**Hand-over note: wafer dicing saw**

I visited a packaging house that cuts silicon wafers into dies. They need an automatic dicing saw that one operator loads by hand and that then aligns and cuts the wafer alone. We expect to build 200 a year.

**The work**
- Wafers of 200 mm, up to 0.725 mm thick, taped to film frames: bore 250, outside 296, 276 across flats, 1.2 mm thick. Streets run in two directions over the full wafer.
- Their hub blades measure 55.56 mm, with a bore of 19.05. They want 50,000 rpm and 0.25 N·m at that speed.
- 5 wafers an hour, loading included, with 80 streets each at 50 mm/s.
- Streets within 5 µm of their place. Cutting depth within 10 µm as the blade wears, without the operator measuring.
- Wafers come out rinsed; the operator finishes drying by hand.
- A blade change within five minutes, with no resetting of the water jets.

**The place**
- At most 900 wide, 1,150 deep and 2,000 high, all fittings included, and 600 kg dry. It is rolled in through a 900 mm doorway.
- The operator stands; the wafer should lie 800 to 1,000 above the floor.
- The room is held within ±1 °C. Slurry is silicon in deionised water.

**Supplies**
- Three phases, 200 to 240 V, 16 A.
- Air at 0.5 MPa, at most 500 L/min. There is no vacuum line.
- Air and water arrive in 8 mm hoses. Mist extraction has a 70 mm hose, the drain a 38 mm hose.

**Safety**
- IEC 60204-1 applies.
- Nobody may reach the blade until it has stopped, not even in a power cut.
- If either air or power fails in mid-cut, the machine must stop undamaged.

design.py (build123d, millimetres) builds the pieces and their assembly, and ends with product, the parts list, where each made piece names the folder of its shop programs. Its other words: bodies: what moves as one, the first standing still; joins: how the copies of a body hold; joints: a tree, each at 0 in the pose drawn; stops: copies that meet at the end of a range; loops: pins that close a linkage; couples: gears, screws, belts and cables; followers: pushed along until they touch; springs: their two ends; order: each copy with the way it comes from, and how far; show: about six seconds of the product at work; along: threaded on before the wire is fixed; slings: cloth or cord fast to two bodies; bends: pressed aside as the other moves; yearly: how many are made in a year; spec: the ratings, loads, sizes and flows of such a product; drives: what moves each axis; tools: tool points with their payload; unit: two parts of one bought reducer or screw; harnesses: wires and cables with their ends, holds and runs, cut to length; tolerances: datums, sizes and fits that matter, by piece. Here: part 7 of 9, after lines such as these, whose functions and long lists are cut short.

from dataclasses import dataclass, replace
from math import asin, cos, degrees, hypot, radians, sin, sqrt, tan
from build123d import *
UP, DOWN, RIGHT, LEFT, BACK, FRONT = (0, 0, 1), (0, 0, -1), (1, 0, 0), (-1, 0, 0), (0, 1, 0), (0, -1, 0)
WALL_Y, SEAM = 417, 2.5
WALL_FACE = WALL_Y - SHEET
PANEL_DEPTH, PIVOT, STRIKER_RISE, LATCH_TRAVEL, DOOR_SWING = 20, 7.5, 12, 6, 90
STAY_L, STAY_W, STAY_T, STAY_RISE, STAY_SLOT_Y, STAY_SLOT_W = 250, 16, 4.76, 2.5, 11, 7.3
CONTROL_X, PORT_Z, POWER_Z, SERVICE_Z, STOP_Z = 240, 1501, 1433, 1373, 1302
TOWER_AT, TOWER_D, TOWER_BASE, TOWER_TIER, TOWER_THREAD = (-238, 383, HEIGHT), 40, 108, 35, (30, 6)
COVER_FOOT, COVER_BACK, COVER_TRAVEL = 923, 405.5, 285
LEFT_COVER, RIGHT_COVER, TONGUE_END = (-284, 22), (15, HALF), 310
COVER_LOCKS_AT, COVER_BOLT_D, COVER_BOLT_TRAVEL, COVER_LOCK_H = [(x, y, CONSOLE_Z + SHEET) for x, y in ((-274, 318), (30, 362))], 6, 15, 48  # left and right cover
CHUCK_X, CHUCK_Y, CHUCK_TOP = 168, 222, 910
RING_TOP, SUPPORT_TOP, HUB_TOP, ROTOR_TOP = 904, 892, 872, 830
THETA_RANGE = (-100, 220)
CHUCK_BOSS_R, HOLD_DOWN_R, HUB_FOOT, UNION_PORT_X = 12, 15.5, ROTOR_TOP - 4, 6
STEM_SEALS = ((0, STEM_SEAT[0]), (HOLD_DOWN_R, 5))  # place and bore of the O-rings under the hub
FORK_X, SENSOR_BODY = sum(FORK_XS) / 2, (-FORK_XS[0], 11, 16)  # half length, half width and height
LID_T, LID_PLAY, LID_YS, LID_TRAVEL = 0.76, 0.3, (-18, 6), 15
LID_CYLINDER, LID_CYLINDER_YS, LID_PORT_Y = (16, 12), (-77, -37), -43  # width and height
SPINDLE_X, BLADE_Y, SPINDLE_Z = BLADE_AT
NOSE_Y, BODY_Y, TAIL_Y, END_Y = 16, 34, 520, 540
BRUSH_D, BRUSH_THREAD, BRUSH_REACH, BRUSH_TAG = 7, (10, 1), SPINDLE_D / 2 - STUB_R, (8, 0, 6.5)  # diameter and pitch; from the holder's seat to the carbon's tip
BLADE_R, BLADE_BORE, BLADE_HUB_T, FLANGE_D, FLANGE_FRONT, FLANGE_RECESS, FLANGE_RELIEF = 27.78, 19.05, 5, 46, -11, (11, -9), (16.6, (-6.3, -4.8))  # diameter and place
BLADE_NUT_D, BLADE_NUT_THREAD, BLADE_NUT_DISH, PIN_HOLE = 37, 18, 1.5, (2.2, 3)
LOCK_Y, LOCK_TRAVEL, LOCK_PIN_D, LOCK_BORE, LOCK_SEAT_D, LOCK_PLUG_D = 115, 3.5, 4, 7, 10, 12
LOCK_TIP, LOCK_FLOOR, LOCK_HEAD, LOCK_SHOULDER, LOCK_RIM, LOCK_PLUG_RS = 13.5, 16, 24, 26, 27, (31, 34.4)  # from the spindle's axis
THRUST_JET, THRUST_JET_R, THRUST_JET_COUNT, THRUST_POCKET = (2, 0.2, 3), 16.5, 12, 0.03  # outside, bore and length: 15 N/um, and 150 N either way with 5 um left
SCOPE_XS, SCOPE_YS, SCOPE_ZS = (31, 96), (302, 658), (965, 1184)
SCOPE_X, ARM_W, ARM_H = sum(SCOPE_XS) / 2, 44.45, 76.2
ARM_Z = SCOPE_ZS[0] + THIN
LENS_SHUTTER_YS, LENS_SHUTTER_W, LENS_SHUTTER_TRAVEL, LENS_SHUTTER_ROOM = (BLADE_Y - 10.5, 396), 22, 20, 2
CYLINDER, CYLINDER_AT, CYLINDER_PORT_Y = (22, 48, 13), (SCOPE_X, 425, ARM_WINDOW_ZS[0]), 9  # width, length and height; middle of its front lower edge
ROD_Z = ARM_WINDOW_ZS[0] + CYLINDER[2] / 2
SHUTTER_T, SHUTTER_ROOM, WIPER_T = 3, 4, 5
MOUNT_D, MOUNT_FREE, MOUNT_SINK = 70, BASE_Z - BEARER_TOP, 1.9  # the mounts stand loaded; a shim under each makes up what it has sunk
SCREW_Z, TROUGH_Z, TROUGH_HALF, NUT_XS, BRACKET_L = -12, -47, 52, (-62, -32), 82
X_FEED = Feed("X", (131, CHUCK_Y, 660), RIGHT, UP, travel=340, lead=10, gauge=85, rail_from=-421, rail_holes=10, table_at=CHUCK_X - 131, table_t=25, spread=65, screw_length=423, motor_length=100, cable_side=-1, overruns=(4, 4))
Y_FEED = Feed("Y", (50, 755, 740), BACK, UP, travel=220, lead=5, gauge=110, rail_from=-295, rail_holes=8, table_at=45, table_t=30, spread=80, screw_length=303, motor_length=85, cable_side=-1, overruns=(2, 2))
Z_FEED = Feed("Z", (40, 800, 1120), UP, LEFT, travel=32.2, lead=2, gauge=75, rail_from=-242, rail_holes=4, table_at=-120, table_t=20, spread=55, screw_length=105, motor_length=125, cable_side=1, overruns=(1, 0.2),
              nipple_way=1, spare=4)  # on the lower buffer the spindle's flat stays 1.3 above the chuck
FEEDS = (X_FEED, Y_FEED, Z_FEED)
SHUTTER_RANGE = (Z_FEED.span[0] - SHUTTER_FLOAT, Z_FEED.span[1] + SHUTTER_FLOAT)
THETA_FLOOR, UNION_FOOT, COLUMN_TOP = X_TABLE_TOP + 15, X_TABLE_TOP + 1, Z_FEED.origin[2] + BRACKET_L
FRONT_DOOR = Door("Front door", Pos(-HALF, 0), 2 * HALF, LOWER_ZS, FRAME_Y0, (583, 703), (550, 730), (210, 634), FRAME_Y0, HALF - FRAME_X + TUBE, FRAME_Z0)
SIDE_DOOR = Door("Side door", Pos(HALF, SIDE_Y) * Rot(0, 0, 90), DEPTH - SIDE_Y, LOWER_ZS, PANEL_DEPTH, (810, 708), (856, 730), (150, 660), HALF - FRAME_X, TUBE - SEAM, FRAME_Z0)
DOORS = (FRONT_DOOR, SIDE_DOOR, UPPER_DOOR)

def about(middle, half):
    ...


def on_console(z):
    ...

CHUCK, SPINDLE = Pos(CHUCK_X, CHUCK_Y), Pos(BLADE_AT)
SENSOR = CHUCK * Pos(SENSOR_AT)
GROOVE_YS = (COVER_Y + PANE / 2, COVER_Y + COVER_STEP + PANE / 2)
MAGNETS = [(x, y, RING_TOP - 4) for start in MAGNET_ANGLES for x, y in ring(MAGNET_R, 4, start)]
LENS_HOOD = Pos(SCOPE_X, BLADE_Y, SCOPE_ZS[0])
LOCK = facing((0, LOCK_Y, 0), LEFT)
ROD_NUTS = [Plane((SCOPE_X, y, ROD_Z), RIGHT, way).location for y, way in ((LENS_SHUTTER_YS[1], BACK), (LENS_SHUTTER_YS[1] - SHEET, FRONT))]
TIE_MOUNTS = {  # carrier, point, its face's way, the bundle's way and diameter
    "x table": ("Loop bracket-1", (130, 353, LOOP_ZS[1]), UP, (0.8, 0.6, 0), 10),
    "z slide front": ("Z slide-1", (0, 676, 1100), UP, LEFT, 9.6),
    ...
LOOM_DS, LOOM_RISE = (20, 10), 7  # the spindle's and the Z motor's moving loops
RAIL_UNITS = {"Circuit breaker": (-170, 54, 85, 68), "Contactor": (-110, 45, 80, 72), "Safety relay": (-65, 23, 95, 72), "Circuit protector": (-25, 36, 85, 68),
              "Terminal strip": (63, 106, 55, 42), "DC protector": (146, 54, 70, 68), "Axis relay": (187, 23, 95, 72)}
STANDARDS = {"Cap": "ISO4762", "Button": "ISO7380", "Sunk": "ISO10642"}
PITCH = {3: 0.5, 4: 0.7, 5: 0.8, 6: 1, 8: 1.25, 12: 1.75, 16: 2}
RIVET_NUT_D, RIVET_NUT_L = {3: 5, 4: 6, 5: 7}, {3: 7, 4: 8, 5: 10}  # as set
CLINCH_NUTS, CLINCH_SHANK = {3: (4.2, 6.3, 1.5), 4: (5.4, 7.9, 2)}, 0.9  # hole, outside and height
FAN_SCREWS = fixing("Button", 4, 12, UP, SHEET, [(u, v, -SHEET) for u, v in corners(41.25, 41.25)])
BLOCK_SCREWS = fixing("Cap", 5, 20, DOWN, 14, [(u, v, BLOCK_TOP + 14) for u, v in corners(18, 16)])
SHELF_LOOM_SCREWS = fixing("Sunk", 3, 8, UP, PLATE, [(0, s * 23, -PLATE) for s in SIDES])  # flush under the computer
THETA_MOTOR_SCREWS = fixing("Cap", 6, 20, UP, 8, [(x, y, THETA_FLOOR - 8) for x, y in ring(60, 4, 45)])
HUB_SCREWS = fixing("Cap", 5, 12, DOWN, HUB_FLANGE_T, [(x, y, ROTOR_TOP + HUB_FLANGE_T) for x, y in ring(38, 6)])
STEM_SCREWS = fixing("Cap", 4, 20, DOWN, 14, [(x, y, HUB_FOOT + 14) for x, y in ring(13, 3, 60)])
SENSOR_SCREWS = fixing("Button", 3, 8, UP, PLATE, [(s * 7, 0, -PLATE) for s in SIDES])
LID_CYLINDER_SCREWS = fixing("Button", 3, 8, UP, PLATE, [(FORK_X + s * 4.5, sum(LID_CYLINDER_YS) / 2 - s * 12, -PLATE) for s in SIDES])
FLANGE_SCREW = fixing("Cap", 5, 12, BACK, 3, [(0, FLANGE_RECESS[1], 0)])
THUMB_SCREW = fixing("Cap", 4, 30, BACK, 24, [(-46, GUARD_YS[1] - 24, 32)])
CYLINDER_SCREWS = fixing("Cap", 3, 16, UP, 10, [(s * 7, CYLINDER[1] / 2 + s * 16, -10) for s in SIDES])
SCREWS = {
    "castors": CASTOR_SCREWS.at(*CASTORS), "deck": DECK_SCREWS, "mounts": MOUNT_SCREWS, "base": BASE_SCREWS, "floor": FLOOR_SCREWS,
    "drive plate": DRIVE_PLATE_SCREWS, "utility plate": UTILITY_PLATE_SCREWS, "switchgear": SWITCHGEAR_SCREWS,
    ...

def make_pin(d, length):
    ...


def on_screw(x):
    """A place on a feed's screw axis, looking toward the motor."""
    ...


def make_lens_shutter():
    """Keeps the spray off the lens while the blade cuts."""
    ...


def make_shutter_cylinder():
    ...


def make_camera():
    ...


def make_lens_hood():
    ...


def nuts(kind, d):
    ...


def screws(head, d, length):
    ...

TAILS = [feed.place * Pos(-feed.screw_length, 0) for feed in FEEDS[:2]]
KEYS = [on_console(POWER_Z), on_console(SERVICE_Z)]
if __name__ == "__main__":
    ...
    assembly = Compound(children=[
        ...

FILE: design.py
        Pos(SCOPE_X, BLADE_Y, ARM_Z + ARM_H) * make_camera(),  # Camera
        LENS_HOOD * make_lens_hood(),  # Lens hood
        make_lens_shutter(),  # Lens shutter
        Pos(CYLINDER_AT) * make_shutter_cylinder(),  # Shutter cylinder
        ROD_NUTS[0] * Pos(0, 0, -6) * make_pin(3, 55),  # Shutter rod

        *screws("Button", 3, 6),  # Button screw M3x6
        *screws("Button", 3, 8),  # Button screw M3x8
        *screws("Button", 3, 10),  # Button screw M3x10
        *screws("Button", 4, 8),  # Button screw M4x8
        *screws("Button", 4, 12),  # Button screw M4x12
        *screws("Cap", 3, 8),  # Cap screw M3x8
        *screws("Cap", 3, 12),  # Cap screw M3x12
        *screws("Cap", 3, 16),  # Cap screw M3x16
        *screws("Cap", 3, 25),  # Cap screw M3x25
        *screws("Cap", 4, 6),  # Cap screw M4x6
        *screws("Cap", 4, 8),  # Cap screw M4x8
        *screws("Cap", 4, 12),  # Cap screw M4x12
        *screws("Cap", 4, 16),  # Cap screw M4x16
        *screws("Cap", 4, 20),  # Cap screw M4x20
        *screws("Cap", 4, 25),  # Cap screw M4x25
        *screws("Cap", 5, 8),  # Cap screw M5x8
        *screws("Cap", 5, 12),  # Cap screw M5x12
        *screws("Cap", 5, 16),  # Cap screw M5x16
        *screws("Cap", 5, 20),  # Cap screw M5x20
        *screws("Cap", 6, 12),  # Cap screw M6x12
        *screws("Cap", 6, 20),  # Cap screw M6x20
        *screws("Cap", 6, 25),  # Cap screw M6x25
        *screws("Cap", 6, 55),  # Cap screw M6x55
        *screws("Cap", 8, 12),  # Cap screw M8x12
        *screws("Cap", 8, 40),  # Cap screw M8x40
        *screws("Cap", 12, 20),  # Cap screw M12x20
        *screws("Cap", 12, 120),  # Cap screw M12x120
        *screws("Sunk", 3, 8),  # Sunk screw M3x8
        *screws("Sunk", 3, 10),  # Sunk screw M3x10
        *screws("Sunk", 3, 20),  # Sunk screw M3x20
        *nuts("Clinch", 3),  # Clinch nut M3
        *nuts("Clinch", 4),  # Clinch nut M4
        *nuts("Rivet", 3),  # Rivet nut M3
        *nuts("Rivet", 4),  # Rivet nut M4
        *nuts("Rivet", 5),  # Rivet nut M5
    ])


# Pieces

def made(material, finish, *names, **more):
    return {name: {"folder": name.lower().replace(" ", "_"), "material": material, "finish": finish, **more} for name in names}


def bought(what, material, finish, grams, **more):
    return {"bought": what, "material": material, "finish": finish, "grams": grams, **more}


def male(d, pitch, start, end):
    return [{"male": True, "d": d, "pitch": pitch, "from": start, "to": end}]


def female(d, pitch, start, end):
    return [{"male": False, "d": d, "pitch": pitch, "from": start, "to": end}]


def left_hand(threads):
    """The blade turns clockwise, so that its drag tightens a left-hand thread."""
    return [{**thread, "left": True} for thread in threads]


def along_z(start, end):
    return (0, 0, start), (0, 0, end)


def point_of(place, point=(0, 0, 0)):
    return [round(v, 3) for v in (place * Pos(point)).position]


def way_of(place, way=UP):
    return [round(v, 6) for v in (place * Pos(way)).position - place.position]


def tapped(f):
    return [t for place in f.places for t in female(f.d, PITCH[f.d], *(point_of(place, end) for end in along_z(-f.grip, -f.length - 3 * PITCH[f.d])))]


S235, DC01, DX51, SS304, ALU, IRON, POM = "mild steel S235", "steel DC01", "galvanised steel DX51D", "stainless steel 304", "aluminium 6061-T6", "cast iron GJL-300", "acetal (POM)"
STEEL, BRASS, NYLON = "bearing steel 100Cr6", "brass C360", "PA6"
CREAM, CHARCOAL, CAST_GREY, BRUSHED, BRIGHT, ZINC = "#dcd7c3 paint", "#303138 paint", "#7d848a paint", "stainless steel", "chrome", "zinc steel"
BLACK, WHITE, GREY, RUBBER = "black plastic", "white plastic", "light grey plastic", "black rubber"
CASTOR, LATCH, GUN = "swivel castor 50, 200 kg", "flush slide latch 22 x 45, sprung", "pen blow gun with bent nozzle"
POWER_SWITCH, SERVICE_SWITCH, STOP_SWITCH = "key switch 16 mm, off-on-start, 24 V 1 A", "key switch 22 mm, 24 V 1 A", "emergency stop switch 22 mm, 40 mm latching head, 2 NC, 24 V 2 A"
TOWER, UNION = "LED signal tower 40 mm, three tiers, 24 V 3 W", "flanged rotary union for vacuum, two passages, with bearings and torque pin"
THETA_MOTOR = "direct-drive servo motor 140 x 100, 8 N m, 200 V 200 W, with crossed-roller bearing and encoder"
ENERGY_CHAIN = "energy chain, one-piece band, 19 x 18 inside, bend radius 46, with two clamping end brackets"
AIR_CYLINDER, SOLENOID_BOLT = "block air cylinder 6 x 20, single-acting, spring-extended, push-in port 4", "guard lock, bolt 6 x 15, locked by spring and released by solenoid, two positively opened bolt contacts, 24 V 5 W"
WET_CYLINDER = "stainless block air cylinder 6 x 15, single-acting, spring-extended, non-rotating rod with scraper, push-in port 4"
FIXED_BEARING = "angular-contact ball bearing pair 7001 DB, 12 x 28 x 16"
MOTORS = {"X": ("servo motor 60 mm, 200 V 400 W, 1.27 N m", 1200), "Y": ("servo motor 60 mm, 200 V 200 W, 0.64 N m", 850), "Z": ("servo motor 60 mm with brake, 200 V 200 W, 0.64 N m", 1300)}
PANEL_THREAD = male(22, 1, *along_z(0, -12))
MOUNT_THREADS = female(12, 1.75, *along_z(0, 18)) + female(12, 1.75, *along_z(MOUNT_FREE - MOUNT_SINK, MOUNT_FREE - MOUNT_SINK - 18))
LAMP_THREAD = male(TOWER_THREAD[0], 1, *along_z(0, -TOWER_THREAD[1]))
TOWER_SOCKET, LAMP_SOCKET = (female(TOWER_THREAD[0], 1, *along_z(top, top - TOWER_THREAD[1] - 2)) for top in (TOWER_BASE, TOWER_TIER))


def feed_pieces(feed):
    n, guide, screw = feed.name, f"linear ball guide 20 x {feed.rail_length}, two blocks", f"preloaded ball screw 16 x {feed.lead}, ends machined, with 90 degree grease nipple"
    return {
        f"{n} rail": bought(guide, STEEL, "steel", round(2.3 * feed.rail_length)),
        f"{n} block": bought(guide, STEEL, "steel", 270, threads=tapped(BLOCK_SCREWS)),
        f"{n} ball screw": bought(screw, STEEL, "steel", round(1.5 * feed.screw_length + 40)),
        f"{n} ball nut": bought(screw, STEEL, "steel", 190),
        f"{n} motor": bought(MOTORS[n][0], ALU, "black paint", MOTORS[n][1]),
        f"{n} motor shaft": bought(MOTORS[n][0], STEEL, "steel", 85),
    }


PIECES = {
    **made(S235, CREAM, "Left post", "Right post", "Rear post", "Sill", "Side rail", "Cross rail", "Bearer", "Front cap", "Rear cap", "Foot bar", "Deck rail", "Deck tie",
           "Front upright", "Rear upright", "Top rail", "Cross tie", "Striker stub", "Panel boss", "Case boss", "Hinge lug"),
    **made(S235, ZINC, "Front hinge arm", "Side hinge arm", "Door stay", "Stay post", "Upper stay post"),
    **made(DC01, CREAM, "Front door", "Side door", "Upper door", "Lower left panel", "Upper left panel", "Roof", "Inlet panel", "Lower rear panel", "Upper rear panel", "Panel rib"),
    **made(DC01, CHARCOAL, "Console", "Console bracket", "Hatch plate"),
    **made(S235, CHARCOAL, "Console boss", folder="panel_boss"),
    **made(DX51, ZINC, "Floor pan", "Drive plate", "Utility plate", "Switchgear plate", "Shelf", "Cable tray", "Riser", "Limit dog", "Loop bracket"),
    **made(SS304, BRUSHED, "Duct panel", "Water plate", "Apron", "Rear wall", "Right wall", "Left wall", "Left hood", "Ceiling", "Partition", "Partition skirt", "Coaming", "End plate",
           "Case bracket", "Sump", "Sump plate", "Strainer", "Mist spigot", "Drain spigot", "Spindle plate", "Handle", "Table cover", "Cover collar", "Splash plate", "Sensor bracket", "Bellows frame",
           "Theta hub", "Chuck support", "Chuck body", "Frame ring", "Spindle housing", "Spindle nose", "Spindle end cap",
           "Guard back", "Guard hood", "Cooler block", "Front nozzle", "Rear nozzle", "Shower block", "Spray block", "Scope hood", "Scope cheek", "Scope floor",
           "Lens hood", "Lens shutter", "Lock spring", "Curtain pipe", "Air curtain pipe", "Sump lid", "Spindle gutter", "Drip tray", "Controller tray", "Tray spigot", "Drip rail"),
    **made("ABS", BLACK, "Spindle shutter", "Scope shutter"),
    **made("rubber EPDM", RUBBER, "Spindle wiper", "Bellows gasket", "Scope guide gasket"),
    **made(POM, BLACK, "Scope shutter guide", "Cover guide", "Brush carrier"),
    **made(POM, GREY, "Spindle shutter guide", "Cover track"),
    **made(DC01, CREAM, "Isolator bracket"),
    **made(SS304, BRUSHED, "Sensor lid", "Mount shim"),
    **made("acrylic", "clear", "Left cover", "Right cover", "Cover end"),
    **made(IRON, CAST_GREY, "Base", "Column", "Spindle saddle", "Spindle clamp"),
    **made("steel C45", "blackened steel", "Y table", "Z slide", "Nut bracket", "Bearing cap", "Tail block", "Stop block"),
    **made(ALU, "aluminium", "X table", "Drive bracket", "Scope spacer", "Scope arm"),
    **made("aluminium A356", "aluminium", "Theta housing"),
    **made("bronze CuSn12", "bronze", "Front air bearing", "Rear air bearing", "Thrust air bearing", "Lock sleeve"),
    **made("stainless steel 17-4PH", BRUSHED, "Lock piston"),
    **made("stainless steel 440C", BRUSHED, "Spindle shaft"),
    **made("magnet SmCo", "dark grey plastic", "Rotor magnet"),
    **made("titanium grade 5", BRUSHED, "Rotor sleeve"),
    **made("electrical steel NO20", "steel", "Stator core"),
    **made("copper winding", "copper", "Stator winding"),
    **made("stainless steel 17-4PH", BRUSHED, "Blade flange", threads=left_hand(male(BLADE_NUT_THREAD, 1, (0, FLANGE_RELIEF[1][0], 0), (0, FLANGE_FRONT, 0)))),
    **made("stainless steel 17-4PH", BRUSHED, "Blade nut", threads=left_hand(female(BLADE_NUT_THREAD, 1, (0, -BLADE_HUB_T, 0), (0, FLANGE_FRONT + BLADE_NUT_DISH, 0)))),
    **made("ceramic Al2O3", "#b09a84 plastic", "Porous plate"),
    **made("FR4", "green plastic", "IO board"),

    **{f.name: {"bought": f"{STANDARDS[f.head]} M{f.d}x{f.length}", "material": SS304, "finish": BRUSHED} for f in SCREWS.values()},
    **{f"Clinch nut M{d}": {"bought": f"CLINCH M{d}", "material": "stainless steel 17-4PH", "finish": BRUSHED} for d in CLINCH_NUTS},
    **{f"Rivet nut M{d}": bought(f"knurled blind rivet nut M{d}, flush head", S235, ZINC, grams, threads=female(d, PITCH[d], *along_z(0, RIVET_NUT_L[d]))) for d, grams in ((3, 0.7), (4, 1), (5, 1.5))},
    "Nut M16": {"bought": "ISO4032 M16", "finish": ZINC},
    "Nut M3": {"bought": "ISO4032 M3", "material": SS304, "finish": BRUSHED},
    "Hinge pin": bought("half-length grooved pin ISO 8745, 5 x 20", "steel C45", ZINC, 3),
    "Track pin": bought("grooved pin ISO 8740, 4 x 8", SS304, BRUSHED, 0.8),
    "Guide pin": bought("grooved pin ISO 8740, 4 x 16", SS304, BRUSHED, 1.6),
    "Frame pin": bought("half-length grooved pin ISO 8745, 3 x 8", SS304, BRUSHED, 0.4),
    "Splash spacer": bought("spacer 7 x 3.2 x 2", SS304, BRUSHED, 0.5),
    "Standoff": {"bought": "STANDOFF M3x10"},
    "Frame magnet": {"bought": "MAGNET 10x3"},
    "Cover magnet": {"bought": "MAGNET 10x3"},
    "Column dowel": {"bought": "ISO2338 6x30"},
    "Saddle dowel": {"bought": "ISO2338 6x20"},
    "Cooler pin": {"bought": "ISO2338 3x8", "material": SS304, "finish": BRUSHED},
    "Air jet": bought("headed orifice insert 2 x 3, sapphire bore 0.12", BRASS, "brass", 0.08),
    "Thrust jet": bought("orifice insert 2 x 3, sapphire bore 0.2", BRASS, "brass", 0.06),
    "Pipe plug": {"bought": "ISO2338 4x8", "material": SS304, "finish": BRUSHED},
    "Nozzle plug": {"bought": "ISO2338 2x4", "material": SS304, "finish": BRUSHED},
    "Tail clip": {"bought": "DIN6799 7"},
    "Flange screw": bought("left-hand hexagon screw M5 x 12 with a socket", SS304, BRUSHED, 3, threads=left_hand(male(5, 0.8, *along_z(0, -FLANGE_SCREW.length)))),
    "Lock plug": bought("hexagon socket screw plug M12 x 1, short, coated with sealant", SS304, BRUSHED, 2.5, threads=male(LOCK_PLUG_D, 1, *along_z(*LOCK_PLUG_RS))),
    "Small fitting": bought("push-in fitting 4, M6", SS304, BRUSHED, 5, threads=male(6, 1, *along_z(0, -5))),
    "Shutter cylinder": bought(AIR_CYLINDER, ALU, "aluminium", 35, threads=tapped(CYLINDER_SCREWS)),
    "Shutter rod": bought(AIR_CYLINDER, SS304, BRUSHED, 4, threads=male(3, 0.5, *along_z(0, 10))),
    "Cover lock": bought(SOLENOID_BOLT, S235, ZINC, 85),
    "Cover bolt": bought(SOLENOID_BOLT, SS304, BRUSHED, 7),
    "Grub screw M3": {"bought": "ISO4026 M3x3", "material": SS304, "finish": BRUSHED},
    "Grub screw M4": {"bought": "ISO4026 M4x4", "material": SS304, "finish": BRUSHED},
    "Channel O-ring": {"bought": "ORING 5x1", "material": "rubber FKM", "finish": RUBBER},
    "Lock seal": {"bought": "ORING 5x1", "material": "rubber FKM", "finish": RUBBER},
    "Hub O-ring": {"bought": "ORING 7x1", "material": "rubber FKM", "finish": RUBBER},
    **{name: {"bought": f"ORING {bore}x1", "material": "rubber FKM", "finish": RUBBER} for name, (_, bore) in zip(("Stem O-ring", "Port O-ring"), STEM_SEALS)},
    "Nose O-ring": bought("O-ring 20.5 x 1, laid in an oblong seat", "rubber FKM", RUBBER, 0.1),
    "Tail bearing outer": {"bought": "BEARING 6000"},
    "Tail bearing inner": {"bought": "BEARING 6000"},
    "Weld stud": bought("weld stud M3 x 8, ISO 13918", SS304, BRUSHED, 0.5, threads=male(3, 0.5, *along_z(1, 8))),
    "Washer M4": bought("large washer ISO 7093, 4.3 x 12 x 1", SS304, BRUSHED, 0.8),
    "Panel nut M22": bought("panel nut M22 x 1", BRASS, BRIGHT, 10, threads=female(22, 1, *along_z(0, 5))),
    "Panel nut M16": bought("panel nut M16 x 1", BRASS, BRIGHT, 6, threads=female(16, 1, *along_z(0, 5))),
    "Panel nut M12": bought("panel nut M12 x 1", SS304, BRUSHED, 3, threads=female(12, 1, *along_z(0, 5))),
    "Levelling foot": bought("levelling foot M16 x 80, pad 64", S235, BRIGHT, 420, threads=male(16, 2, *along_z(24, 105))),
    "Castor fork": bought(CASTOR, S235, ZINC, 300),
    "Castor wheel": bought(CASTOR, NYLON, WHITE, 50),
    "Machine mount": bought("anti-vibration machine mount 70 x 40, M12, 55 Shore A, 400 N/mm, 200 kg", S235, RUBBER, 480, threads=MOUNT_THREADS),
    "Rear machine mount": bought("anti-vibration machine mount 70 x 40, M12, 70 Shore A, 670 N/mm, 330 kg", S235, RUBBER, 480, threads=MOUNT_THREADS),
    "Latch": bought(LATCH, NYLON, BRIGHT, 8),
    "Latch slide": bought(LATCH, "zinc", "dark grey plastic", 14),
    "Front striker": bought("latch striker stud 31, M5", SS304, BRUSHED, 15, threads=female(5, 0.8, (0, FRONT_DOOR.frame_y, 0), (0, FRONT_DOOR.frame_y - 8, 0))),
    "Side striker": bought("latch striker stud 18, M5", SS304, BRUSHED, 8, threads=female(5, 0.8, (0, SIDE_DOOR.frame_y, 0), (0, SIDE_DOOR.frame_y - 8, 0))),
    "Touch screen": bought("open-frame touch screen 15 inch, 24 V 20 W", DC01, "#4b5356 plastic", 2800),
    "USB port": bought("snap-in USB panel socket", NYLON, GREY, 8, inside=BLACK),

    "Power switch": bought(POWER_SWITCH, "zinc", BRIGHT, 30, threads=male(16, 1, *along_z(0, -14))),
    "Power key": bought(POWER_SWITCH, BRASS, BRIGHT, 7),
    "Service switch": bought(SERVICE_SWITCH, "zinc", BRIGHT, 60, threads=PANEL_THREAD),
    "Service key": bought(SERVICE_SWITCH, BRASS, BRIGHT, 7),
    "Key ring": bought("key ring 14", "spring steel", BRIGHT, 0.4),
    "Spare key": bought("spare key", BRASS, BRIGHT, 7),
    "Stop plate": bought("yellow legend plate 70", "ABS", "#f2cf1c plastic", 4),
    "Stop switch": bought(STOP_SWITCH, NYLON, BLACK, 40, threads=PANEL_THREAD),
    "Stop button": bought(STOP_SWITCH, NYLON, "#d8323a plastic", 15),
    "Signal tower": bought(TOWER, "ABS", "#e4e0e0 plastic", 160, threads=PANEL_THREAD + TOWER_SOCKET),
    "Green lamp": bought(TOWER, "PC", "#12a07c plastic", 35, threads=LAMP_THREAD + LAMP_SOCKET),
    "Amber lamp": bought(TOWER, "PC", "#f08a14 plastic", 35, threads=LAMP_THREAD + LAMP_SOCKET),
    "Red lamp": bought(TOWER, "PC", "#d02028 plastic", 35, threads=LAMP_THREAD),
    "Mist hose": bought("duct hose, bore 70", "TPU", GREY, 320),
    "Drain hose": bought("drain hose, bore 38", "TPU", "#8c9cc8 plastic", 160),
    "Tray hose": bought("drain hose, bore 12", "TPU", "#8c9cc8 plastic", 40),
    "Mist hose clip": bought("worm-drive hose clip 60-80", SS304, BRUSHED, 25),
    "Drain hose clip": bought("worm-drive hose clip 32-50", SS304, BRUSHED, 20),
    "Hose grommet": bought("sleeve grommet for a 36 hole", "rubber EPDM", "grey plastic", 20),
    "Gun clip": bought("self-adhesive tool clip 18", NYLON, WHITE, 6),
    "Blow gun": bought(GUN, ALU, BLACK, 55),
    "Gun valve": bought(GUN, BRASS, BRIGHT, 20),
    "Gun nozzle": bought(GUN, ALU, BLACK, 5),
    "Gun fitting": bought(GUN, POM, WHITE, 2),
    "Coiled hose": bought("coiled air hose 6 x 4", "TPU", RUBBER, 40, tube=6),
    "Gun union": bought("push-in elbow 6, M10 x 1, short", BRASS, BRIGHT, 20, threads=male(10, 1, (0, 7, 0), (0, 15, 0))),
    "Post grommet": bought("open grommet for a 25 hole in a wall of 3", "rubber EPDM", RUBBER, 2),
    "DIN rail": bought("top-hat rail 35 x 7.5 x 450", DX51, ZINC, 150),
    "Wire duct": bought("slotted wiring duct 40 x 40 x 450", "PVC", "grey plastic", 100),
    "Tie mount": bought("self-adhesive cable tie mount 19 x 19", NYLON, WHITE, 1),
    **{name: bought(f"hinged cushioned cable clamp {d}, on a screwed foot", ALU, "aluminium", grams, threads=tapped(SHELF_LOOM_SCREWS)) for name, d, grams in zip(("Loom clamp", "Small loom clamp"), LOOM_DS, (16, 13))},
    "Circuit breaker": bought("earth-leakage breaker, 3 poles, 240 V 16 A, clip-on", NYLON, WHITE, 380),
    "Contactor": bought("contactor, 3 poles, 18 A, with mirror contact, coil 24 V, clip-on", NYLON, GREY, 350),
    "Safety relay": bought("safety relay 24 V, two channels and feedback loop, clip-on", NYLON, "#f2cf1c plastic", 180),
    "Circuit protector": bought("circuit protector, 2 poles, 240 V 5 A, clip-on", NYLON, WHITE, 220),
    "Terminal strip": bought("terminal blocks 2.5 mm2 with earth, clip-on", NYLON, "grey plastic", 200),
    "DC protector": bought("electronic fuse 24 V, four branches of 6, 6, 4 and 2 A, with 0 V terminals, clip-on", NYLON, GREY, 160),
    "Axis relay": bought("safety relay 24 V, two channels and feedback loop, clip-on", NYLON, "#f2cf1c plastic", 180),
    "Servo drive": bought("servo drive 200 V 400 W, with separate logic supply and two-channel safe torque off", "PC-ABS V0", "dark grey plastic", 1000),
    "Spindle inverter": bought("high-frequency spindle inverter 200 V 2.2 kW, with heat sink and fan, separate logic supply, two-channel safe torque off, braking chopper, "
                               "back-EMF standstill monitor and isolated four-wire blade contact input", "PC-ABS V0", GREY, 2600),
    "Power supply": bought("power supply 24 V 240 W", ALU, "aluminium", 1000),
    "Mains filter": bought("three-phase mains filter 250 V 20 A", DX51, ZINC, 1100),
    "Computer": bought("industrial computer with motion and vision cards and a camera outlet fused at 1 A, 24 V 90 W", ALU, "dark grey paint", 6000),
    "Transformer": bought("isolating transformer 200-240 V to 200 V, 1 kVA", "electrical steel M400-50A", "dark grey paint", 13000),
    "Air regulator": bought("air filter-regulator with gauge, 0.5 MPa, 1000 l/min", ALU, GREY, 450),
    "Mist separator": bought("air mist separator 0.01 um, 500 l/min", ALU, GREY, 400),
    "Valve manifold": bought("solenoid air valve manifold, 10 outlets, 24 V 1 W", ALU, GREY, 400),
    "Air receiver": bought("air receiver 2 l, 1 MPa, with inlet check valve and push-in ports 6", SS304, BRUSHED, 1700),
    "Braking resistor": bought("aluminium-housed braking resistor 47 ohm, 200 W, with leads", ALU, "aluminium", 480),
    "Vacuum ejector": bought("vacuum ejector with ported exhaust, water trap and vacuum switch, 24 V", POM, GREY, 120),
    "Pressure switch": bought("air pressure switch 24 V", NYLON, WHITE, 50),
    "Air nipple": bought("push-in stem nipple 8 x 30", BRASS, BRIGHT, 6),
    "Port plug": bought("push-in blanking plug 8", POM, WHITE, 1),
    "Wall elbow": bought("push-in bulkhead elbow 1/4 inch to 6, M12 x 1", SS304, BRUSHED, 35, threads=male(12, 1, (0, 0, 0), (0, 16, 0))),
    "Coolant valve": bought("solenoid water valve 24 V 5 W", SS304, BRUSHED, 300),
    "Cutting water valve": bought("triple solenoid water valve with common inlet, 24 V 15 W", SS304, BRUSHED, 680),
    "Leak sensor": bought("water leak sensor 24 V", "PP", WHITE, 25),
    "Junction box": bought("sensor and valve junction box, ten M8 sockets wired through, 24 V 4 A", NYLON, BLACK, 150),
    "Earth stud": bought("weld-on earth stud M5 with toothed washer and nut", SS304, BRUSHED, 6),
    "Guard switch": bought("non-contact magnetic safety switch, two channels, 20 mm range, 24 V", NYLON, "#d8323a plastic", 25),
    "Switch actuator": bought("self-adhesive magnet actuator for a safety switch", NYLON, "#d8323a plastic", 15),
    "Limit sensor": bought("slotted photo sensor, gap 5, 24 V", "PBT-GF30", BLACK, 4),
    "Linear scale": bought("self-adhesive linear encoder scale 244, 20 um pitch", SS304, "brass", 80),
    "Scale head": bought("linear encoder read head 0.1 um, 5 V", ALU, "black paint", 30),
    "Loop clamp": bought(ENERGY_CHAIN, NYLON, BLACK, 8),
    "Energy chain": bought(ENERGY_CHAIN, NYLON, BLACK, 33, flexible=True),
    "Flow switch": bought("cooling water flow switch 24 V", "PPS-GF40", BLACK, 150),
    "Flow controller": bought("stacking water flow controller 0.2 to 4 l/min, 24 V 2 W, bus through the stack", "PPS-GF40", BLACK, 200),
    "Fan": bought("fan 92 x 25, 24 V 3 W", "PBT-GF30", BLACK, 100, threads=tapped(FAN_SCREWS)),
    "Bulkhead union": bought("push-in bulkhead union 8", SS304, BRUSHED, 35, threads=male(16, 1, *along_z(0, -16))),
    "Mains gland": bought("cable gland M22 x 1 for 10 to 13", NYLON, BLACK, 15, threads=PANEL_THREAD),
    "Isolator": bought("rotary isolator switch, 3 poles, 240 V 20 A, padlockable, with terminal shrouds", NYLON, "#d8323a plastic", 140, threads=PANEL_THREAD),
    **{name: piece for feed in FEEDS for name, piece in feed_pieces(feed).items()},
    "Fixed bearing outer": bought(FIXED_BEARING, STEEL, "steel", 34),
    "Fixed bearing inner": bought(FIXED_BEARING, STEEL, "steel", 14),
    "Lock nut": bought("bearing lock nut M12 x 1", "steel C45", "blackened steel", 12, threads=female(12, 1, *along_z(0, 10))),
    "Coupling": bought("clamp-type disc coupling 32, bores 10 and 14", ALU, "aluminium", 55),
    "Buffer": bought("urethane bumper pad 32 x 13 x 5, 95 Shore A", "rubber PU", RUBBER, 2.5),
    "Theta motor": bought(THETA_MOTOR, ALU, "black paint", 5200, threads=tapped(THETA_MOTOR_SCREWS)),
    "Theta rotor": bought(THETA_MOTOR, STEEL, "steel", 1100, threads=tapped(HUB_SCREWS)),
    "Rotary union": bought(UNION, ALU, "aluminium", 190, threads=[t for x in about(0, UNION_PORT_X) for t in female(5, 0.8, (x, 0, UNION_FOOT), (x, 0, UNION_FOOT + 6))]),
    "Union stem": bought(UNION, SS304, BRUSHED, 130, threads=tapped(STEM_SCREWS)),
    "Mini elbow": bought("push-in banjo elbow 6, M5", BRASS, BRIGHT, 8, threads=male(5, 0.8, *along_z(0, 4))),
    "Deck grommet": bought("sealing grommet for a cable of 3 in an 8 hole", "rubber EPDM", RUBBER, 0.5),
    "Deck hose grommet": bought("sealing grommet for a hose of 4 in an 8 hole", "rubber EPDM", RUBBER, 0.5),
    "Carbon brush": bought("silver-graphite brush 4 in a sprung insulating holder M10 x 1, with screw cap and solder tag", "bakelite", BLACK, 7, threads=male(*BRUSH_THREAD, *along_z(0, -9))),
    "Silencer": bought("sintered exhaust silencer M6", "sintered bronze", "bronze", 4, threads=male(6, 1, *along_z(0, -5))),
    "Height sensor": bought("fork light barrier for tool setting, sealed, with rinse and blow jets, push-in ports 4, 24 V", SS304, BRUSHED, 60, threads=tapped(SENSOR_SCREWS)),
    "Lid cylinder": bought(WET_CYLINDER, SS304, BRUSHED, 50, threads=tapped(LID_CYLINDER_SCREWS)),
    "Lid rod": bought(WET_CYLINDER, SS304, BRUSHED, 3, threads=male(3, 0.5, *along_z(0, 8))),
    "Left bellows": bought("pleated way cover 290 wide, 19 folds, PU-coated cloth", "fabric", RUBBER, 110),
    "Right bellows": bought("pleated way cover 290 wide, 15 folds, PU-coated cloth", "fabric", RUBBER, 90),
    "Spindle socket": bought("angled M17 power socket, 6 poles and earth, 14 A", "zinc", BRIGHT, 70, threads=male(16, 1, (0, END_Y, 0), (0, END_Y - 10, 0))),
    "Hub blade": bought("diamond hub blade 55.56 x 19.05", ALU, "blackened steel", 16),
    "Thumb screw": bought("slotted knurled screw M4 x 30, head 14", SS304, BRUSHED, 10, threads=male(4, 0.7, *along_z(-10, -THUMB_SCREW.length))),
    "Spray nozzle": bought("flat spray nozzle M6", BRASS, "brass", 6, threads=male(6, 1, *along_z(-2, 5))),
    "Shower plug": bought("hexagon screw plug M5", SS304, BRUSHED, 2, threads=male(5, 0.8, *along_z(0, -3.5))),
    "Cooler knob": bought("knurled knob 9, M3", SS304, BRUSHED, 5, threads=male(3, 0.5, *along_z(0, -4))),
    "Tube fitting": bought("push-in fitting 6, M6", SS304, BRUSHED, 10, threads=male(6, 1, *along_z(0, -5))),
    "Tube elbow": bought("push-in elbow 6, M10 x 1", SS304, BRUSHED, 22, threads=male(10, 1, (0, 0, 0), (6, 0, 0))),
    "Camera": bought("microscope camera with lens, coaxial LED and purge port, 24 V 4 W", ALU, "black paint", 260, threads=male(20, 1, *along_z(0, -10))),
}
for feed in FEEDS:
    PIECES[f"{feed.name} ball screw"]["threads"] = male(12, 1, (16, 0, SCREW_Z), (28, 0, SCREW_Z))


# Copies

def one(*names):
    return [f"{name}-1" for name in names]


def some(name, first, last):
    return [f"{name}-{k}" for k in range(first, last + 1)]


def numbered(kind, keys):
    """The copies of screws or nuts that belong to some fixings."""
    counts, names = {}, {}
    for key, f in SCREWS.items():
        name = getattr(f, kind)
        before = counts.get(name, 0)
        counts[name] = before + len(f.places)
        names[key] = some(name, before + 1, counts[name])
    return [name for key in keys for name in names[key]]


def screws_of(*keys):
    return numbered("name", keys)


def nuts_of(*keys):
    return numbered("nut_name", keys)


def mounts_on(*carriers):
    return [f"Tie mount-{k}" for k, (carrier, *_) in enumerate(TIE_MOUNTS.values(), 1) if carrier in carriers]


def carriage(feed, k):
    n = feed.name
    return [*some(f"{n} block", 1, 4), f"{n} ball nut-1", f"Nut bracket-{k}", f"Limit dog-{k}", *screws_of(f"{n} blocks", f"{n} nut", f"{n} nut bracket", f"{n} dog")]


def screw_train(feed, k):
    tail = [f"Tail bearing inner-{k}", f"Tail clip-{k}"] if k <= len(TAILS) else []
    return [*one(f"{feed.name} ball screw", f"{feed.name} motor shaft"), f"Fixed bearing inner-{k}", f"Lock nut-{k}", f"Coupling-{k}", *tail]


HINGE_ARMS = some("Front hinge arm", 1, 2) + some("Side hinge arm", 1, 4)
STAY_POSTS = some("Stay post", 1, 2) + one("Upper stay post")
FRAME_MAGNETS = some("Frame magnet", 1, len(MAGNETS))
AIR_JETS = [some("Air jet", 1, 12), some("Air jet", 13, 24)]
THRUST_JETS = [some("Thrust jet", k * THRUST_JET_COUNT + 1, (k + 1) * THRUST_JET_COUNT) for k in (0, 1)]
STRIKERS = ["Front striker-1", *some("Side striker", 1, 2)]
GUN_PARTS = one("Blow gun", "Gun valve", "Gun nozzle", "Gun fitting")
TOWER_PARTS = one("Signal tower", "Green lamp", "Amber lamp", "Red lamp")

BODIES = {
    "frame": one("Base"),
    "x table": carriage(X_FEED, 1) + some("Bellows frame", 2, 3) + some("Bellows gasket", 2, 3) + some("Splash spacer", 1, 2) + some("Mini elbow", 1, 2) + ["Loop clamp-2"] + mounts_on("Loop bracket-1")
    + one("X table", "Theta housing", "Theta motor", "Rotary union", "Table cover", "Cover collar", "Splash plate", "Sensor bracket", "Height sensor", "Deck grommet", "Left bellows", "Loop bracket")
    + one("Lid cylinder") + some("Deck hose grommet", 1, 3) + some("Carbon brush", 3, 4)
    + screws_of("loop bracket", "loop on table", "theta housing", "theta motor", "table cover", "splash", "sensor bracket", "sensor", "lid cylinder", "bellows on table")
    + nuts_of("loop on table", "splash", "sensor bracket", "bellows on table"),
    "chuck": one("Theta rotor", "Union stem", "Theta hub", "Chuck support", "Chuck body", "Porous plate", "Frame ring") + some("Frame pin", 1, 2) + some("Hub O-ring", 1, 2) + FRAME_MAGNETS
    + one("Stem O-ring", "Port O-ring") + screws_of("stem", "hub", "support", "frame ring"),
    "y table": carriage(Y_FEED, 2) + one("Y table", "Linear scale", "Column", "Z motor") + some("Z rail", 1, 2) + some("Buffer", 5, 6) + some("Stop block", 5, 6) + ["Drive bracket-3", "Bearing cap-3", "Fixed bearing outer-3"]
    + some("Limit sensor", 5, 6) + some("Column dowel", 1, 2) + mounts_on("Column-1") + ["Small loom clamp-1"] + screws_of("column", "column loom", "Z stops", "Z limits", "Z rails", "Z bracket", "Z cap", "Z motor"),
    "z slide": carriage(Z_FEED, 3) + some("Tube fitting", 1, 7) + some("Scope cheek", 1, 2) + mounts_on("Z slide-1", "Spindle saddle-1", "Scope arm-1")
    + some("Grub screw M3", 1, 11) + some("Grub screw M4", 1, 2) + some("Channel O-ring", 1, 7) + some("Nose O-ring", 1, 2) + some("Nozzle plug", 1, 2)
    + one("Z slide", "Spindle saddle", "Spindle clamp", "Spindle housing", "Spindle nose", "Spindle end cap", "Spindle socket",
          "Front air bearing", "Rear air bearing", "Thrust air bearing", "Stator core", "Stator winding", "Brush carrier", "Silencer",
          "Guard back", "Guard hood", "Cooler block", "Front nozzle", "Rear nozzle", "Thumb screw", "Cooler knob", "Shower block", "Shower plug", "Spray block", "Spray nozzle", "Tube elbow",
          "Scope hood", "Scope floor", "Scope spacer", "Scope arm", "Camera", "Lens hood", "Shutter cylinder", "Lock sleeve", "Lock spring", "Lock plug", "Small fitting", "Loom clamp")
    + some("Saddle dowel", 1, 3) + some("Cooler pin", 1, 2) + AIR_JETS[0] + AIR_JETS[1] + THRUST_JETS[0] + THRUST_JETS[1] + some("Carbon brush", 1, 2)
    + screws_of("z slide loom", "spindle earth", "saddle", "clamp", "nose", "end cap", "guard back", "guard", "shower", "spray", "arm", "scope cover", "lens hood", "cylinder"),
    "shaft lock": one("Lock piston", "Lock seal"),
    "lens shutter": one("Lens shutter", "Shutter rod") + some("Nut M3", 5, 6),
    "sensor lid": one("Sensor lid", "Lid rod") + some("Nut M3", 9, 10),
    "left cover lock": ["Cover bolt-1"],
    "right cover lock": ["Cover bolt-2"],
    "spindle shaft": one("Spindle shaft", "Rotor sleeve", "Blade flange", "Hub blade", "Blade nut", "Flange screw") + some("Rotor magnet", 1, 2),
    **{f"{feed.name.lower()} screw": screw_train(feed, k) for k, feed in enumerate(FEEDS, 1)},
    "spindle shutter": one("Spindle shutter", "Spindle wiper"),
    "scope shutter": one("Scope shutter"),
    "left cover": ["Left cover-1", "Cover magnet-1", "Handle-1", *some("Weld stud", 1, 2), *some("Nut M3", 1, 2)],
    "right cover": ["Right cover-1", "Cover end-1", "Cover magnet-2", "Handle-2", *some("Weld stud", 3, 4), *some("Nut M3", 3, 4)],
    **{door.name.lower(): [f"{door.name}-1", f"Latch-{k}", f"Switch actuator-{k}", f"Earth stud-{4 + 2 * k}", *some("Hinge lug", 2 * k - 1, 2 * k)] for k, door in enumerate(DOORS, 1)},
    **{f"{door.name.lower()} latch": [f"Latch slide-{k}"] for k, door in enumerate(DOORS, 1)},
    **{f"{door.name.lower()} stay": [f"Door stay-{k}", *screws_of(f"{door.name} runner")] for k, door in enumerate(DOORS, 1)},
    "stop button": one("Stop button"),
    "power key": one("Power key", "Key ring", "Spare key"),
    "service key": ["Service key-1", "Key ring-2", "Spare key-2"],
}
BODIES["side door"] += some("Panel rib", 1, 2)


# Joins

def joined(how, host, *others):
    return [[other, host, how] for other in others]


POSTS = ["Left post-1", "Right post-1", "Rear post-1", "Rear post-2"]
CAPS = some("Front cap", 1, 2) + some("Rear cap", 1, 2)
UPRIGHTS = some("Front upright", 1, 2) + some("Rear upright", 1, 2)
EARTHED = [*one("Floor pan", "Shelf", "Rear wall", "Inlet panel", "Left post", "Front door", "Right post", "Side door"), "Front upright-2", "Upper door-1",
           "Floor pan-1", "Cross rail-2", "Shelf-1", "Rear upright-1", "Floor pan-1", "Side rail-1"]
AIR_TRAIN = one("Air regulator", "Mist separator", "Valve manifold", "Pressure switch")
CURTAINS = one("Curtain pipe", "Air curtain pipe")
NUT_HOSTS = {  # the nuts of a fixing are shared out evenly among its hosts
    "floor": some("Sill", 1, 2), "switchgear": POSTS[:2], "tray": some("Bearer", 1, 2), "riser feet": ["Cross rail-4"], "riser heads": some("Riser", 1, 2),
    "drive units": one("Drive plate"), "utility units": one("Utility plate"), "drip tray": one("Utility plate"), "shelf units": one("Shelf"), "water units": one("Water plate"),
    "water plate": one("Cross tie"), "shelf": some("Cross tie", 1, 2), "roof": some("Cross tie", 3, 4), "console": ["Console bracket-2", "Console bracket-1"],
    "inlet panel": POSTS[2:], "lower rear": POSTS[2:], "duct panel": UPRIGHTS[2:], "upper rear": UPRIGHTS[2:],
    "Front door hinges": one("Left post"), "Front door switch": one("Deck tie"), "Front door stay": one("Cross rail"), "front duct": one("Cross rail"),
    "Side door hinges": one("Right post"), "Side door switch": ["Deck rail-2"], "Side door stay": ["Sill-2"],
    "Upper door hinges": ["Front upright-2"], "Upper door switch": one("Striker stub"), "Upper door stay": ["Deck rail-2"],
    "track": one("Apron"), "skirt": one("Partition"), "bellows on case": some("End plate", 1, 2), "loop on table": one("Loop bracket"),
    **dict.fromkeys(("drive plate", "utility plate", "side duct", "floor units"), one("Floor pan")),
    **dict.fromkeys(("din rail", "ducts"), one("Switchgear plate")),
    **dict.fromkeys(("cover switches", "cover lock"), one("Console")),
    **dict.fromkeys(("guide", "spindle plate"), one("Rear wall")),
    **dict.fromkeys(("bellows on table", "splash", "sensor bracket"), one("Table cover")),
}
NUTS = [(nut, key, hosts[k * len(hosts) // len(SCREWS[key].places)]) for key, hosts in NUT_HOSTS.items() for k, nut in enumerate(nuts_of(key))]

JOINS = [
    # A rivet nut is upset behind its wall, and a clinch nut or standoff draws the sheet into its undercut
    *joined("press", "Shelf-1", *some("Standoff", 1, 4)),
    *[[nut, host, "crimp" if SCREWS[key].nut == "Rivet" else "press"] for nut, key, host in NUTS],
    # MIG welds of the two frames
    *[j for k, post in enumerate(POSTS) for j in joined("weld", post, f"Sill-{k % 2 + 1}", f"Side rail-{k % 2 + 1}", f"Cross rail-{k // 2 + 1}", f"Cross rail-{k // 2 + 3}", CAPS[k])],
    *[j for k in (1, 2) for j in joined("weld", f"Bearer-{k}", *some("Side rail", 1, 2)) + joined("weld", f"Foot bar-{k}", *some("Sill", 1, 2))],
    *[j for k, post in enumerate(UPRIGHTS) for j in joined("weld", post, f"Deck rail-{k % 2 + 1}", f"Top rail-{k % 2 + 1}", f"Cross tie-{k // 2 + 1}", f"Cross tie-{k // 2 + 3}")],
    *joined("weld", "Deck tie-1", *some("Deck rail", 1, 2)),
    ["Isolator bracket-1", "Deck rail-1", "weld"],
    *joined("weld", "Striker stub-1", "Rear upright-2", "Top rail-2"),
    *[j for k, post in enumerate((POSTS + UPRIGHTS)[::2]) for j in joined("weld", post, *some("Panel boss", 2 * k + 1, 2 * k + 2))],
    *joined("weld", "Front upright-2", *some("Case boss", 1, 2)),
    *joined("weld", "Front upright-1", *some("Case boss", 3, 4)),
    # Doors and console
    *[j for k, door in enumerate(DOORS, 1) for j in joined("weld", f"{door.name}-1", *some("Hinge lug", 2 * k - 1, 2 * k)) + joined("snap", f"{door.name}-1", f"Latch-{k}")],
    *[[f"Hinge pin-{k}", arm, "press"] for k, arm in enumerate(HINGE_ARMS, 1)],
    *joined("weld", "Side door-1", *some("Panel rib", 1, 2)),
    *joined("weld", "Lower left panel-1", *some("Panel rib", 3, 4)),
    *joined("weld", "Console-1", *some("Console bracket", 1, 2), *some("Console boss", 1, 6)),
    ["USB port-1", "Console-1", "snap"],
    *[[f"Switch actuator-{k}", f"{door.name}-1", "glue"] for k, door in enumerate(DOORS, 1)],
    *joined("linked", "Key ring-1", "Power key-1", "Spare key-1"),
    *joined("linked", "Key ring-2", "Service key-1", "Spare key-2"),
    # TIG welds of the water case
    *joined("weld", "Apron-1", *one("Rear wall", "Right wall", "Left wall", "Left hood", "Sump plate"), *some("Coaming", 1, 2), *some("End plate", 1, 2)),
    *joined("weld", "Rear wall-1", *one("Right wall", "Left wall", "Ceiling", "Partition", "Sump", "Mist spigot", "Spindle gutter"), *some("Case bracket", 1, 2)),
    *joined("weld", "Sump-1", *one("Sump plate", "Sump lid", "Drain spigot")),
    *[[f"Tray spigot-{k}", host, "weld"] for k, host in enumerate(one("Drip tray", "Controller tray", "Sump lid"), 1)],
    *joined("weld", "Drip tray-1", *some("Weld stud", 5, 6)),
    ["Controller tray-1", "Water plate-1", "weld"],
    ["Drip rail-1", "Partition-1", "weld"],
    *[["Tray hose-1", spigot, "press"] for spigot in some("Tray spigot", 2, 3)],
    *joined("weld", "Duct panel-1", "Mist spigot-2", "Drain spigot-2"),
    *joined("weld", "Partition-1", "Ceiling-1", "Curtain pipe-1"),
    *[[f"Coaming-{a}", f"End plate-{b}", "weld"] for a in (1, 2) for b in (1, 2)],
    ["Left hood-1", "Left wall-1", "weld"],
    *[[f"{duct} hose clip-{k}", f"{duct} hose-1", "clamp"] for duct in ("Mist", "Drain") for k in (1, 2)],
    *[[f"{duct} hose-1", f"{duct} spigot-{k}", "press"] for duct in ("Mist", "Drain") for k in (1, 2)],  # pushed on by hand; the clip makes the grip
    ["Hose grommet-1", "Rear wall-1", "snap"],
    ["Post grommet-1", "Right post-1", "snap"],
    ["Air curtain pipe-1", "Curtain pipe-1", "weld"],
    *[j for k, tube in enumerate(CURTAINS, 1) for j in ([f"Wall elbow-{k}", tube, "press"], [f"Pipe plug-{k}", tube, "solder"])],  # a push-in collet, and silver brazing by torch
    ["Strainer-1", "Sump plate-1", "rests"],
    ["Spindle wiper-1", "Spindle shutter-1", "glue"],
    # Covers and blow gun
    *joined("press", "Cover track-1", *some("Track pin", 1, 3)),
    ["Guide pin-1", "Cover guide-1", "press"],
    ["Cover end-1", "Right cover-1", "glue"],
    *[[f"Cover magnet-{k}", cover, "glue"] for k, cover in enumerate(one("Left cover", "Right cover"), 1)],
    *joined("weld", "Handle-1", *some("Weld stud", 1, 2)),
    *joined("weld", "Handle-2", *some("Weld stud", 3, 4)),
    *joined("glue", "Apron-1", *some("Gun clip", 1, 2)),
    *[["Blow gun-1", clip, "snap"] for clip in some("Gun clip", 1, 2)],
    *[["Coiled hose-1", socket, "press"] for socket in one("Gun fitting", "Gun union")],  # push-in collets
    # Electrics
    *joined("snap", "DIN rail-1", *one(*RAIL_UNITS)),
    *[[f"Earth stud-{k}", host, "weld"] for k, host in enumerate(EARTHED, 1)],
    *[[f"Air nipple-{k}", unit, "press"] for k in (1, 2, 3) for unit in AIR_TRAIN[k - 1:k + 1]],  # push-in collets
    ["Port plug-1", "Flow controller-1", "press"],  # a push-in collet
    *[[f"Tie mount-{k}", host, "glue"] for k, (host, *_) in enumerate(TIE_MOUNTS.values(), 1)],
    # Feed axes
    ["Linear scale-1", "Y table-1", "glue"],
    *[[f"Buffer-{k}", f"Stop block-{k}", "glue"] for k in range(1, 2 * len(FEEDS) + 1)],
    *joined("press", "Y table-1", *some("Column dowel", 1, 2)),
    *[j for k, feed in enumerate(FEEDS, 1) for j in (
        [f"Fixed bearing inner-{k}", f"{feed.name} ball screw-1", "press"],
        [f"Coupling-{k}", f"{feed.name} ball screw-1", "clamp"], [f"Coupling-{k}", f"{feed.name} motor shaft-1", "clamp"])],
    *[j for k, feed in enumerate(FEEDS[:2], 1) for j in ([f"Tail bearing inner-{k}", f"{feed.name} ball screw-1", "press"], [f"Tail clip-{k}", f"{feed.name} ball screw-1", "snap"])],
    # Chuck and bellows
    ["Porous plate-1", "Chuck body-1", "glue"],
    ["Chuck body-1", "Chuck support-1", "rests"],  # centred by its boss, and sucked down while the machine runs
    *joined("glue", "Frame ring-1", *FRAME_MAGNETS),
    *joined("press", "Frame ring-1", *some("Frame pin", 1, 2)),
    ["Cover collar-1", "Table cover-1", "weld"],
    ["Deck grommet-1", "Table cover-1", "snap"],
    *joined("glue", "Left bellows-1", *some("Bellows frame", 1, 2)),
    *joined("glue", "Right bellows-1", *some("Bellows frame", 3, 4)),
    # Spindle, guard and microscope
    ["Lock sleeve-1", "Spindle housing-1", "press"],
    *[j for bush, jets in zip(one("Front air bearing", "Rear air bearing"), AIR_JETS) for j in joined("glue", bush, "Spindle housing-1", *jets)],
    *joined("press", "Spindle saddle-1", *some("Saddle dowel", 1, 3)),
    *joined("press", "Guard back-1", *some("Cooler pin", 1, 2)),
    ["Thrust air bearing-1", "Spindle nose-1", "press"],
    *[j for face, jets in zip(one("Thrust air bearing", "Front air bearing"), THRUST_JETS) for j in joined("glue", face, *jets)],
    *joined("glue", "Stator core-1", "Stator winding-1", "Spindle housing-1"),  # the winding is impregnated with resin in its slots
    *[j for magnet in some("Rotor magnet", 1, 2) for j in (["Spindle shaft-1", magnet, "glue"], [magnet, "Rotor sleeve-1", "press"])],  # the sleeve is shrunk on warm
    ["Spindle clamp-1", "Spindle housing-1", "clamp"],
    *joined("solder", "Cooler block-1", "Front nozzle-1", "Rear nozzle-1"),  # nozzles and plugs are silver-brazed by torch
    *[[f"Nozzle plug-{k}", nozzle, "solder"] for k, nozzle in enumerate(one("Front nozzle", "Rear nozzle"), 1)],
    *[[f"Scope cheek-{k}", other, "weld"] for k in (1, 2) for other in one("Scope hood", "Scope floor")],
]


# Joints

def joint(name, kind, on, at, axis, span=None, moves=None, **more):
    return {"name": name, "type": kind, "on": on, "moves": moves or name, "at": at, "axis": axis, **({"range": span} if span else {}), **more}


def stop(name, at, first, second):
    return {"joint": name, "at": at, "between": [first, second]}


AXES = [(X_FEED, "x", "frame", "x table"), (Y_FEED, "y", "frame", "y table"), (Z_FEED, "z", "y table", "z slide")]
GUARD_LOCKS = ("left cover lock", "right cover lock")
SHUTTERS = {"Spindle": (one("Spindle shutter", "Spindle housing"), (SPINDLE_X, WALL_FACE - SHUTTER_ROOM / 2, SPINDLE_Z)),
            "Scope": (one("Scope shutter", "Scope hood"), (SCOPE_X, WALL_Y + SHUTTER_ROOM / 2, SCOPE_ZS[0]))}

JOINTS = [
    *[joint(f"{n} axis", "slide", on, feed.origin, feed.along, feed.span, body) for feed, n, on, body in AXES],
    *[joint(f"{n} screw", "hinge", on, point_of(feed.place * on_screw(8)), feed.along) for feed, n, on, _ in AXES],
    joint("theta axis", "hinge", "x table", (CHUCK_X, CHUCK_Y, ROTOR_TOP - 15), UP, THETA_RANGE, "chuck"),
    joint("spindle", "hinge", "z slide", point_of(SPINDLE, (0, 75, 0)), BACK, moves="spindle shaft"),
    *[joint(f"{name.lower()} shutter", "slide", "frame", at, UP, SHUTTER_RANGE) for name, (_, at) in SHUTTERS.items()],
    joint("shaft lock", "slide", "z slide", point_of(SPINDLE * LOCK, (0, 0, LOCK_HEAD)), RIGHT, (0, LOCK_TRAVEL)),
    joint("lens shutter", "slide", "z slide", (SCOPE_X, CYLINDER_AT[1], ROD_Z), BACK, (0, LENS_SHUTTER_TRAVEL)),
    joint("sensor lid", "slide", "x table", point_of(SENSOR, (FORK_X, LID_CYLINDER_YS[1], LID_CYLINDER[1] / 2)), FRONT, (0, LID_TRAVEL)),
    *[joint(name, "slide", "frame", point, UP, (0, COVER_BOLT_TRAVEL)) for name, point in zip(GUARD_LOCKS, COVER_LOCKS_AT)],
    joint("left cover", "slide", "frame", (LEFT_COVER[1], GROOVE_YS[1], COVER_FOOT), RIGHT, (0, COVER_TRAVEL), after=dict.fromkeys(GUARD_LOCKS, COVER_BOLT_TRAVEL)),
    joint("right cover", "slide", "frame", (RIGHT_COVER[0], GROOVE_YS[0], COVER_FOOT), LEFT, (0, COVER_TRAVEL), after={"right cover lock": COVER_BOLT_TRAVEL}),
    *[j for k, door in enumerate(DOORS) for n in [door.name.lower()] for j in (
        joint(n, "hinge", "frame", point_of(door.place, (PIVOT, PIVOT, door.hinge_zs[0])), DOWN, (0, DOOR_SWING), after={f"{n} latch": LATCH_TRAVEL}),
        joint(f"{n} stay", "hinge", "frame", point_of(door.place * door.stay, (0, 0, STAY_T / 2)), DOWN),
        joint(f"{n} latch", "slide", n, point_of(door.latch_place), DOWN, (0, LATCH_TRAVEL)))],
    joint("stop button", "slide", "frame", point_of(on_console(STOP_Z)), BACK, (0, 4)),
    joint("power key", "hinge", "frame", point_of(KEYS[0]), BACK, (0, 90)),
    joint("service key", "hinge", "frame", point_of(KEYS[1]), BACK, (0, 90)),
]

STOPS = [
    *[stop(f"{n} axis", at, f"Nut bracket-{k}", f"Buffer-{2 * k - 1 + end}") for k, (feed, n, _, _) in enumerate(AXES, 1) for end, at in enumerate(feed.span[::-1])],
    *[stop(f"{name.lower()} shutter", at, f"{name} shutter-1", f"{name} shutter guide-1") for name in SHUTTERS for at in SHUTTER_RANGE],
    stop("shaft lock", 0, "Lock piston-1", "Lock plug-1"),
    stop("shaft lock", LOCK_TRAVEL, "Lock piston-1", "Lock sleeve-1"),
    stop("left cover", 0, "Left cover-1", "Track pin-1"),
    stop("left cover", COVER_TRAVEL, "Left cover-1", "Track pin-2"),
    stop("right cover", 0, "Right cover-1", "Guide pin-1"),
    stop("right cover", COVER_TRAVEL, "Right cover-1", "Track pin-3"),
    *[stop(door.name.lower(), 0, f"Latch-{k + 1}", STRIKERS[k]) for k, door in enumerate(DOORS)],
    *[stop(door.name.lower(), DOOR_SWING, f"{door.name}-1", *screws_of(f"{door.name} runner")) for door in DOORS],
]


# Order of assembly

def put(names, way=None, travel=60, **more):
    return {"put": [names] if isinstance(names, str) else names, **({"from": way, "travel": travel} if way else {}), **more}


def drive_in(key, *approach):
    way, travel = way_of(SCREWS[key].places[0]), SCREWS[key].length + 2
    return put(screws_of(key), path=[[travel * v for v in way], *approach])

def set_nuts(*hosts):
    """A rivet nut goes in from the screw's side, a clinch nut from behind."""
    copies = {key: [nut for nut, owner, host in NUTS if owner == key and host in hosts] for key in NUT_HOSTS}
    return [put(names, way_of(SCREWS[key].places[0], UP if SCREWS[key].nut == "Rivet" else DOWN), 30) for key, names in copies.items() if names]


def with_nuts(host):
    """A piece takes its nuts on the bench."""
    return group(host.lower(), put(host), *set_nuts(host))


def group(name, *steps):
    return {"group": name, "steps": list(steps)}


def feed_steps(feed, k, table_name):
    n, up, out, back = feed.name, feed.up, feed.along, tuple(-v for v in feed.along)
    tail = [put([f"Tail bearing outer-{k}", f"Tail bearing inner-{k}"], back), put(f"Tail clip-{k}", way_of(feed.place * on_screw(0), LEFT), 15), put(f"Tail block-{k}", back)] if k <= len(TAILS) else []
    return [
        put(some(f"{n} rail", 1, 2), up), drive_in(f"{n} rails"), put(some(f"{n} block", 1, 4), out, 250), put(some("Stop block", 2 * k - 1, 2 * k) + some("Limit sensor", 2 * k - 1, 2 * k), up),
        drive_in(f"{n} stops"), drive_in(f"{n} limits"), put(some("Buffer", 2 * k - 1, 2 * k), up),
        group(f"{n} screw", put(one(f"{n} ball screw", f"{n} ball nut")), put(f"Nut bracket-{k}", back, feed.screw_length), drive_in(f"{n} nut"), put(f"Limit dog-{k}", way_of(feed.place, FRONT)), drive_in(f"{n} dog")),
        group(f"{n} drive", put(f"Drive bracket-{k}"), put([f"Fixed bearing outer-{k}", f"Fixed bearing inner-{k}"], out, 100), put(f"Bearing cap-{k}", out, 80), drive_in(f"{n} cap"),
              put(f"@{n} screw", back), put(f"Lock nut-{k}", out, 80), put(f"Coupling-{k}", out), put(one(f"{n} motor", f"{n} motor shaft"), out), drive_in(f"{n} motor"), *tail),
        put(f"@{n} drive", up, 100), drive_in(f"{n} bracket"), *([drive_in(f"{n} tail")] if tail else []),
        put(table_name, up), drive_in(f"{n} blocks"), drive_in(f"{n} nut bracket"),
    ]
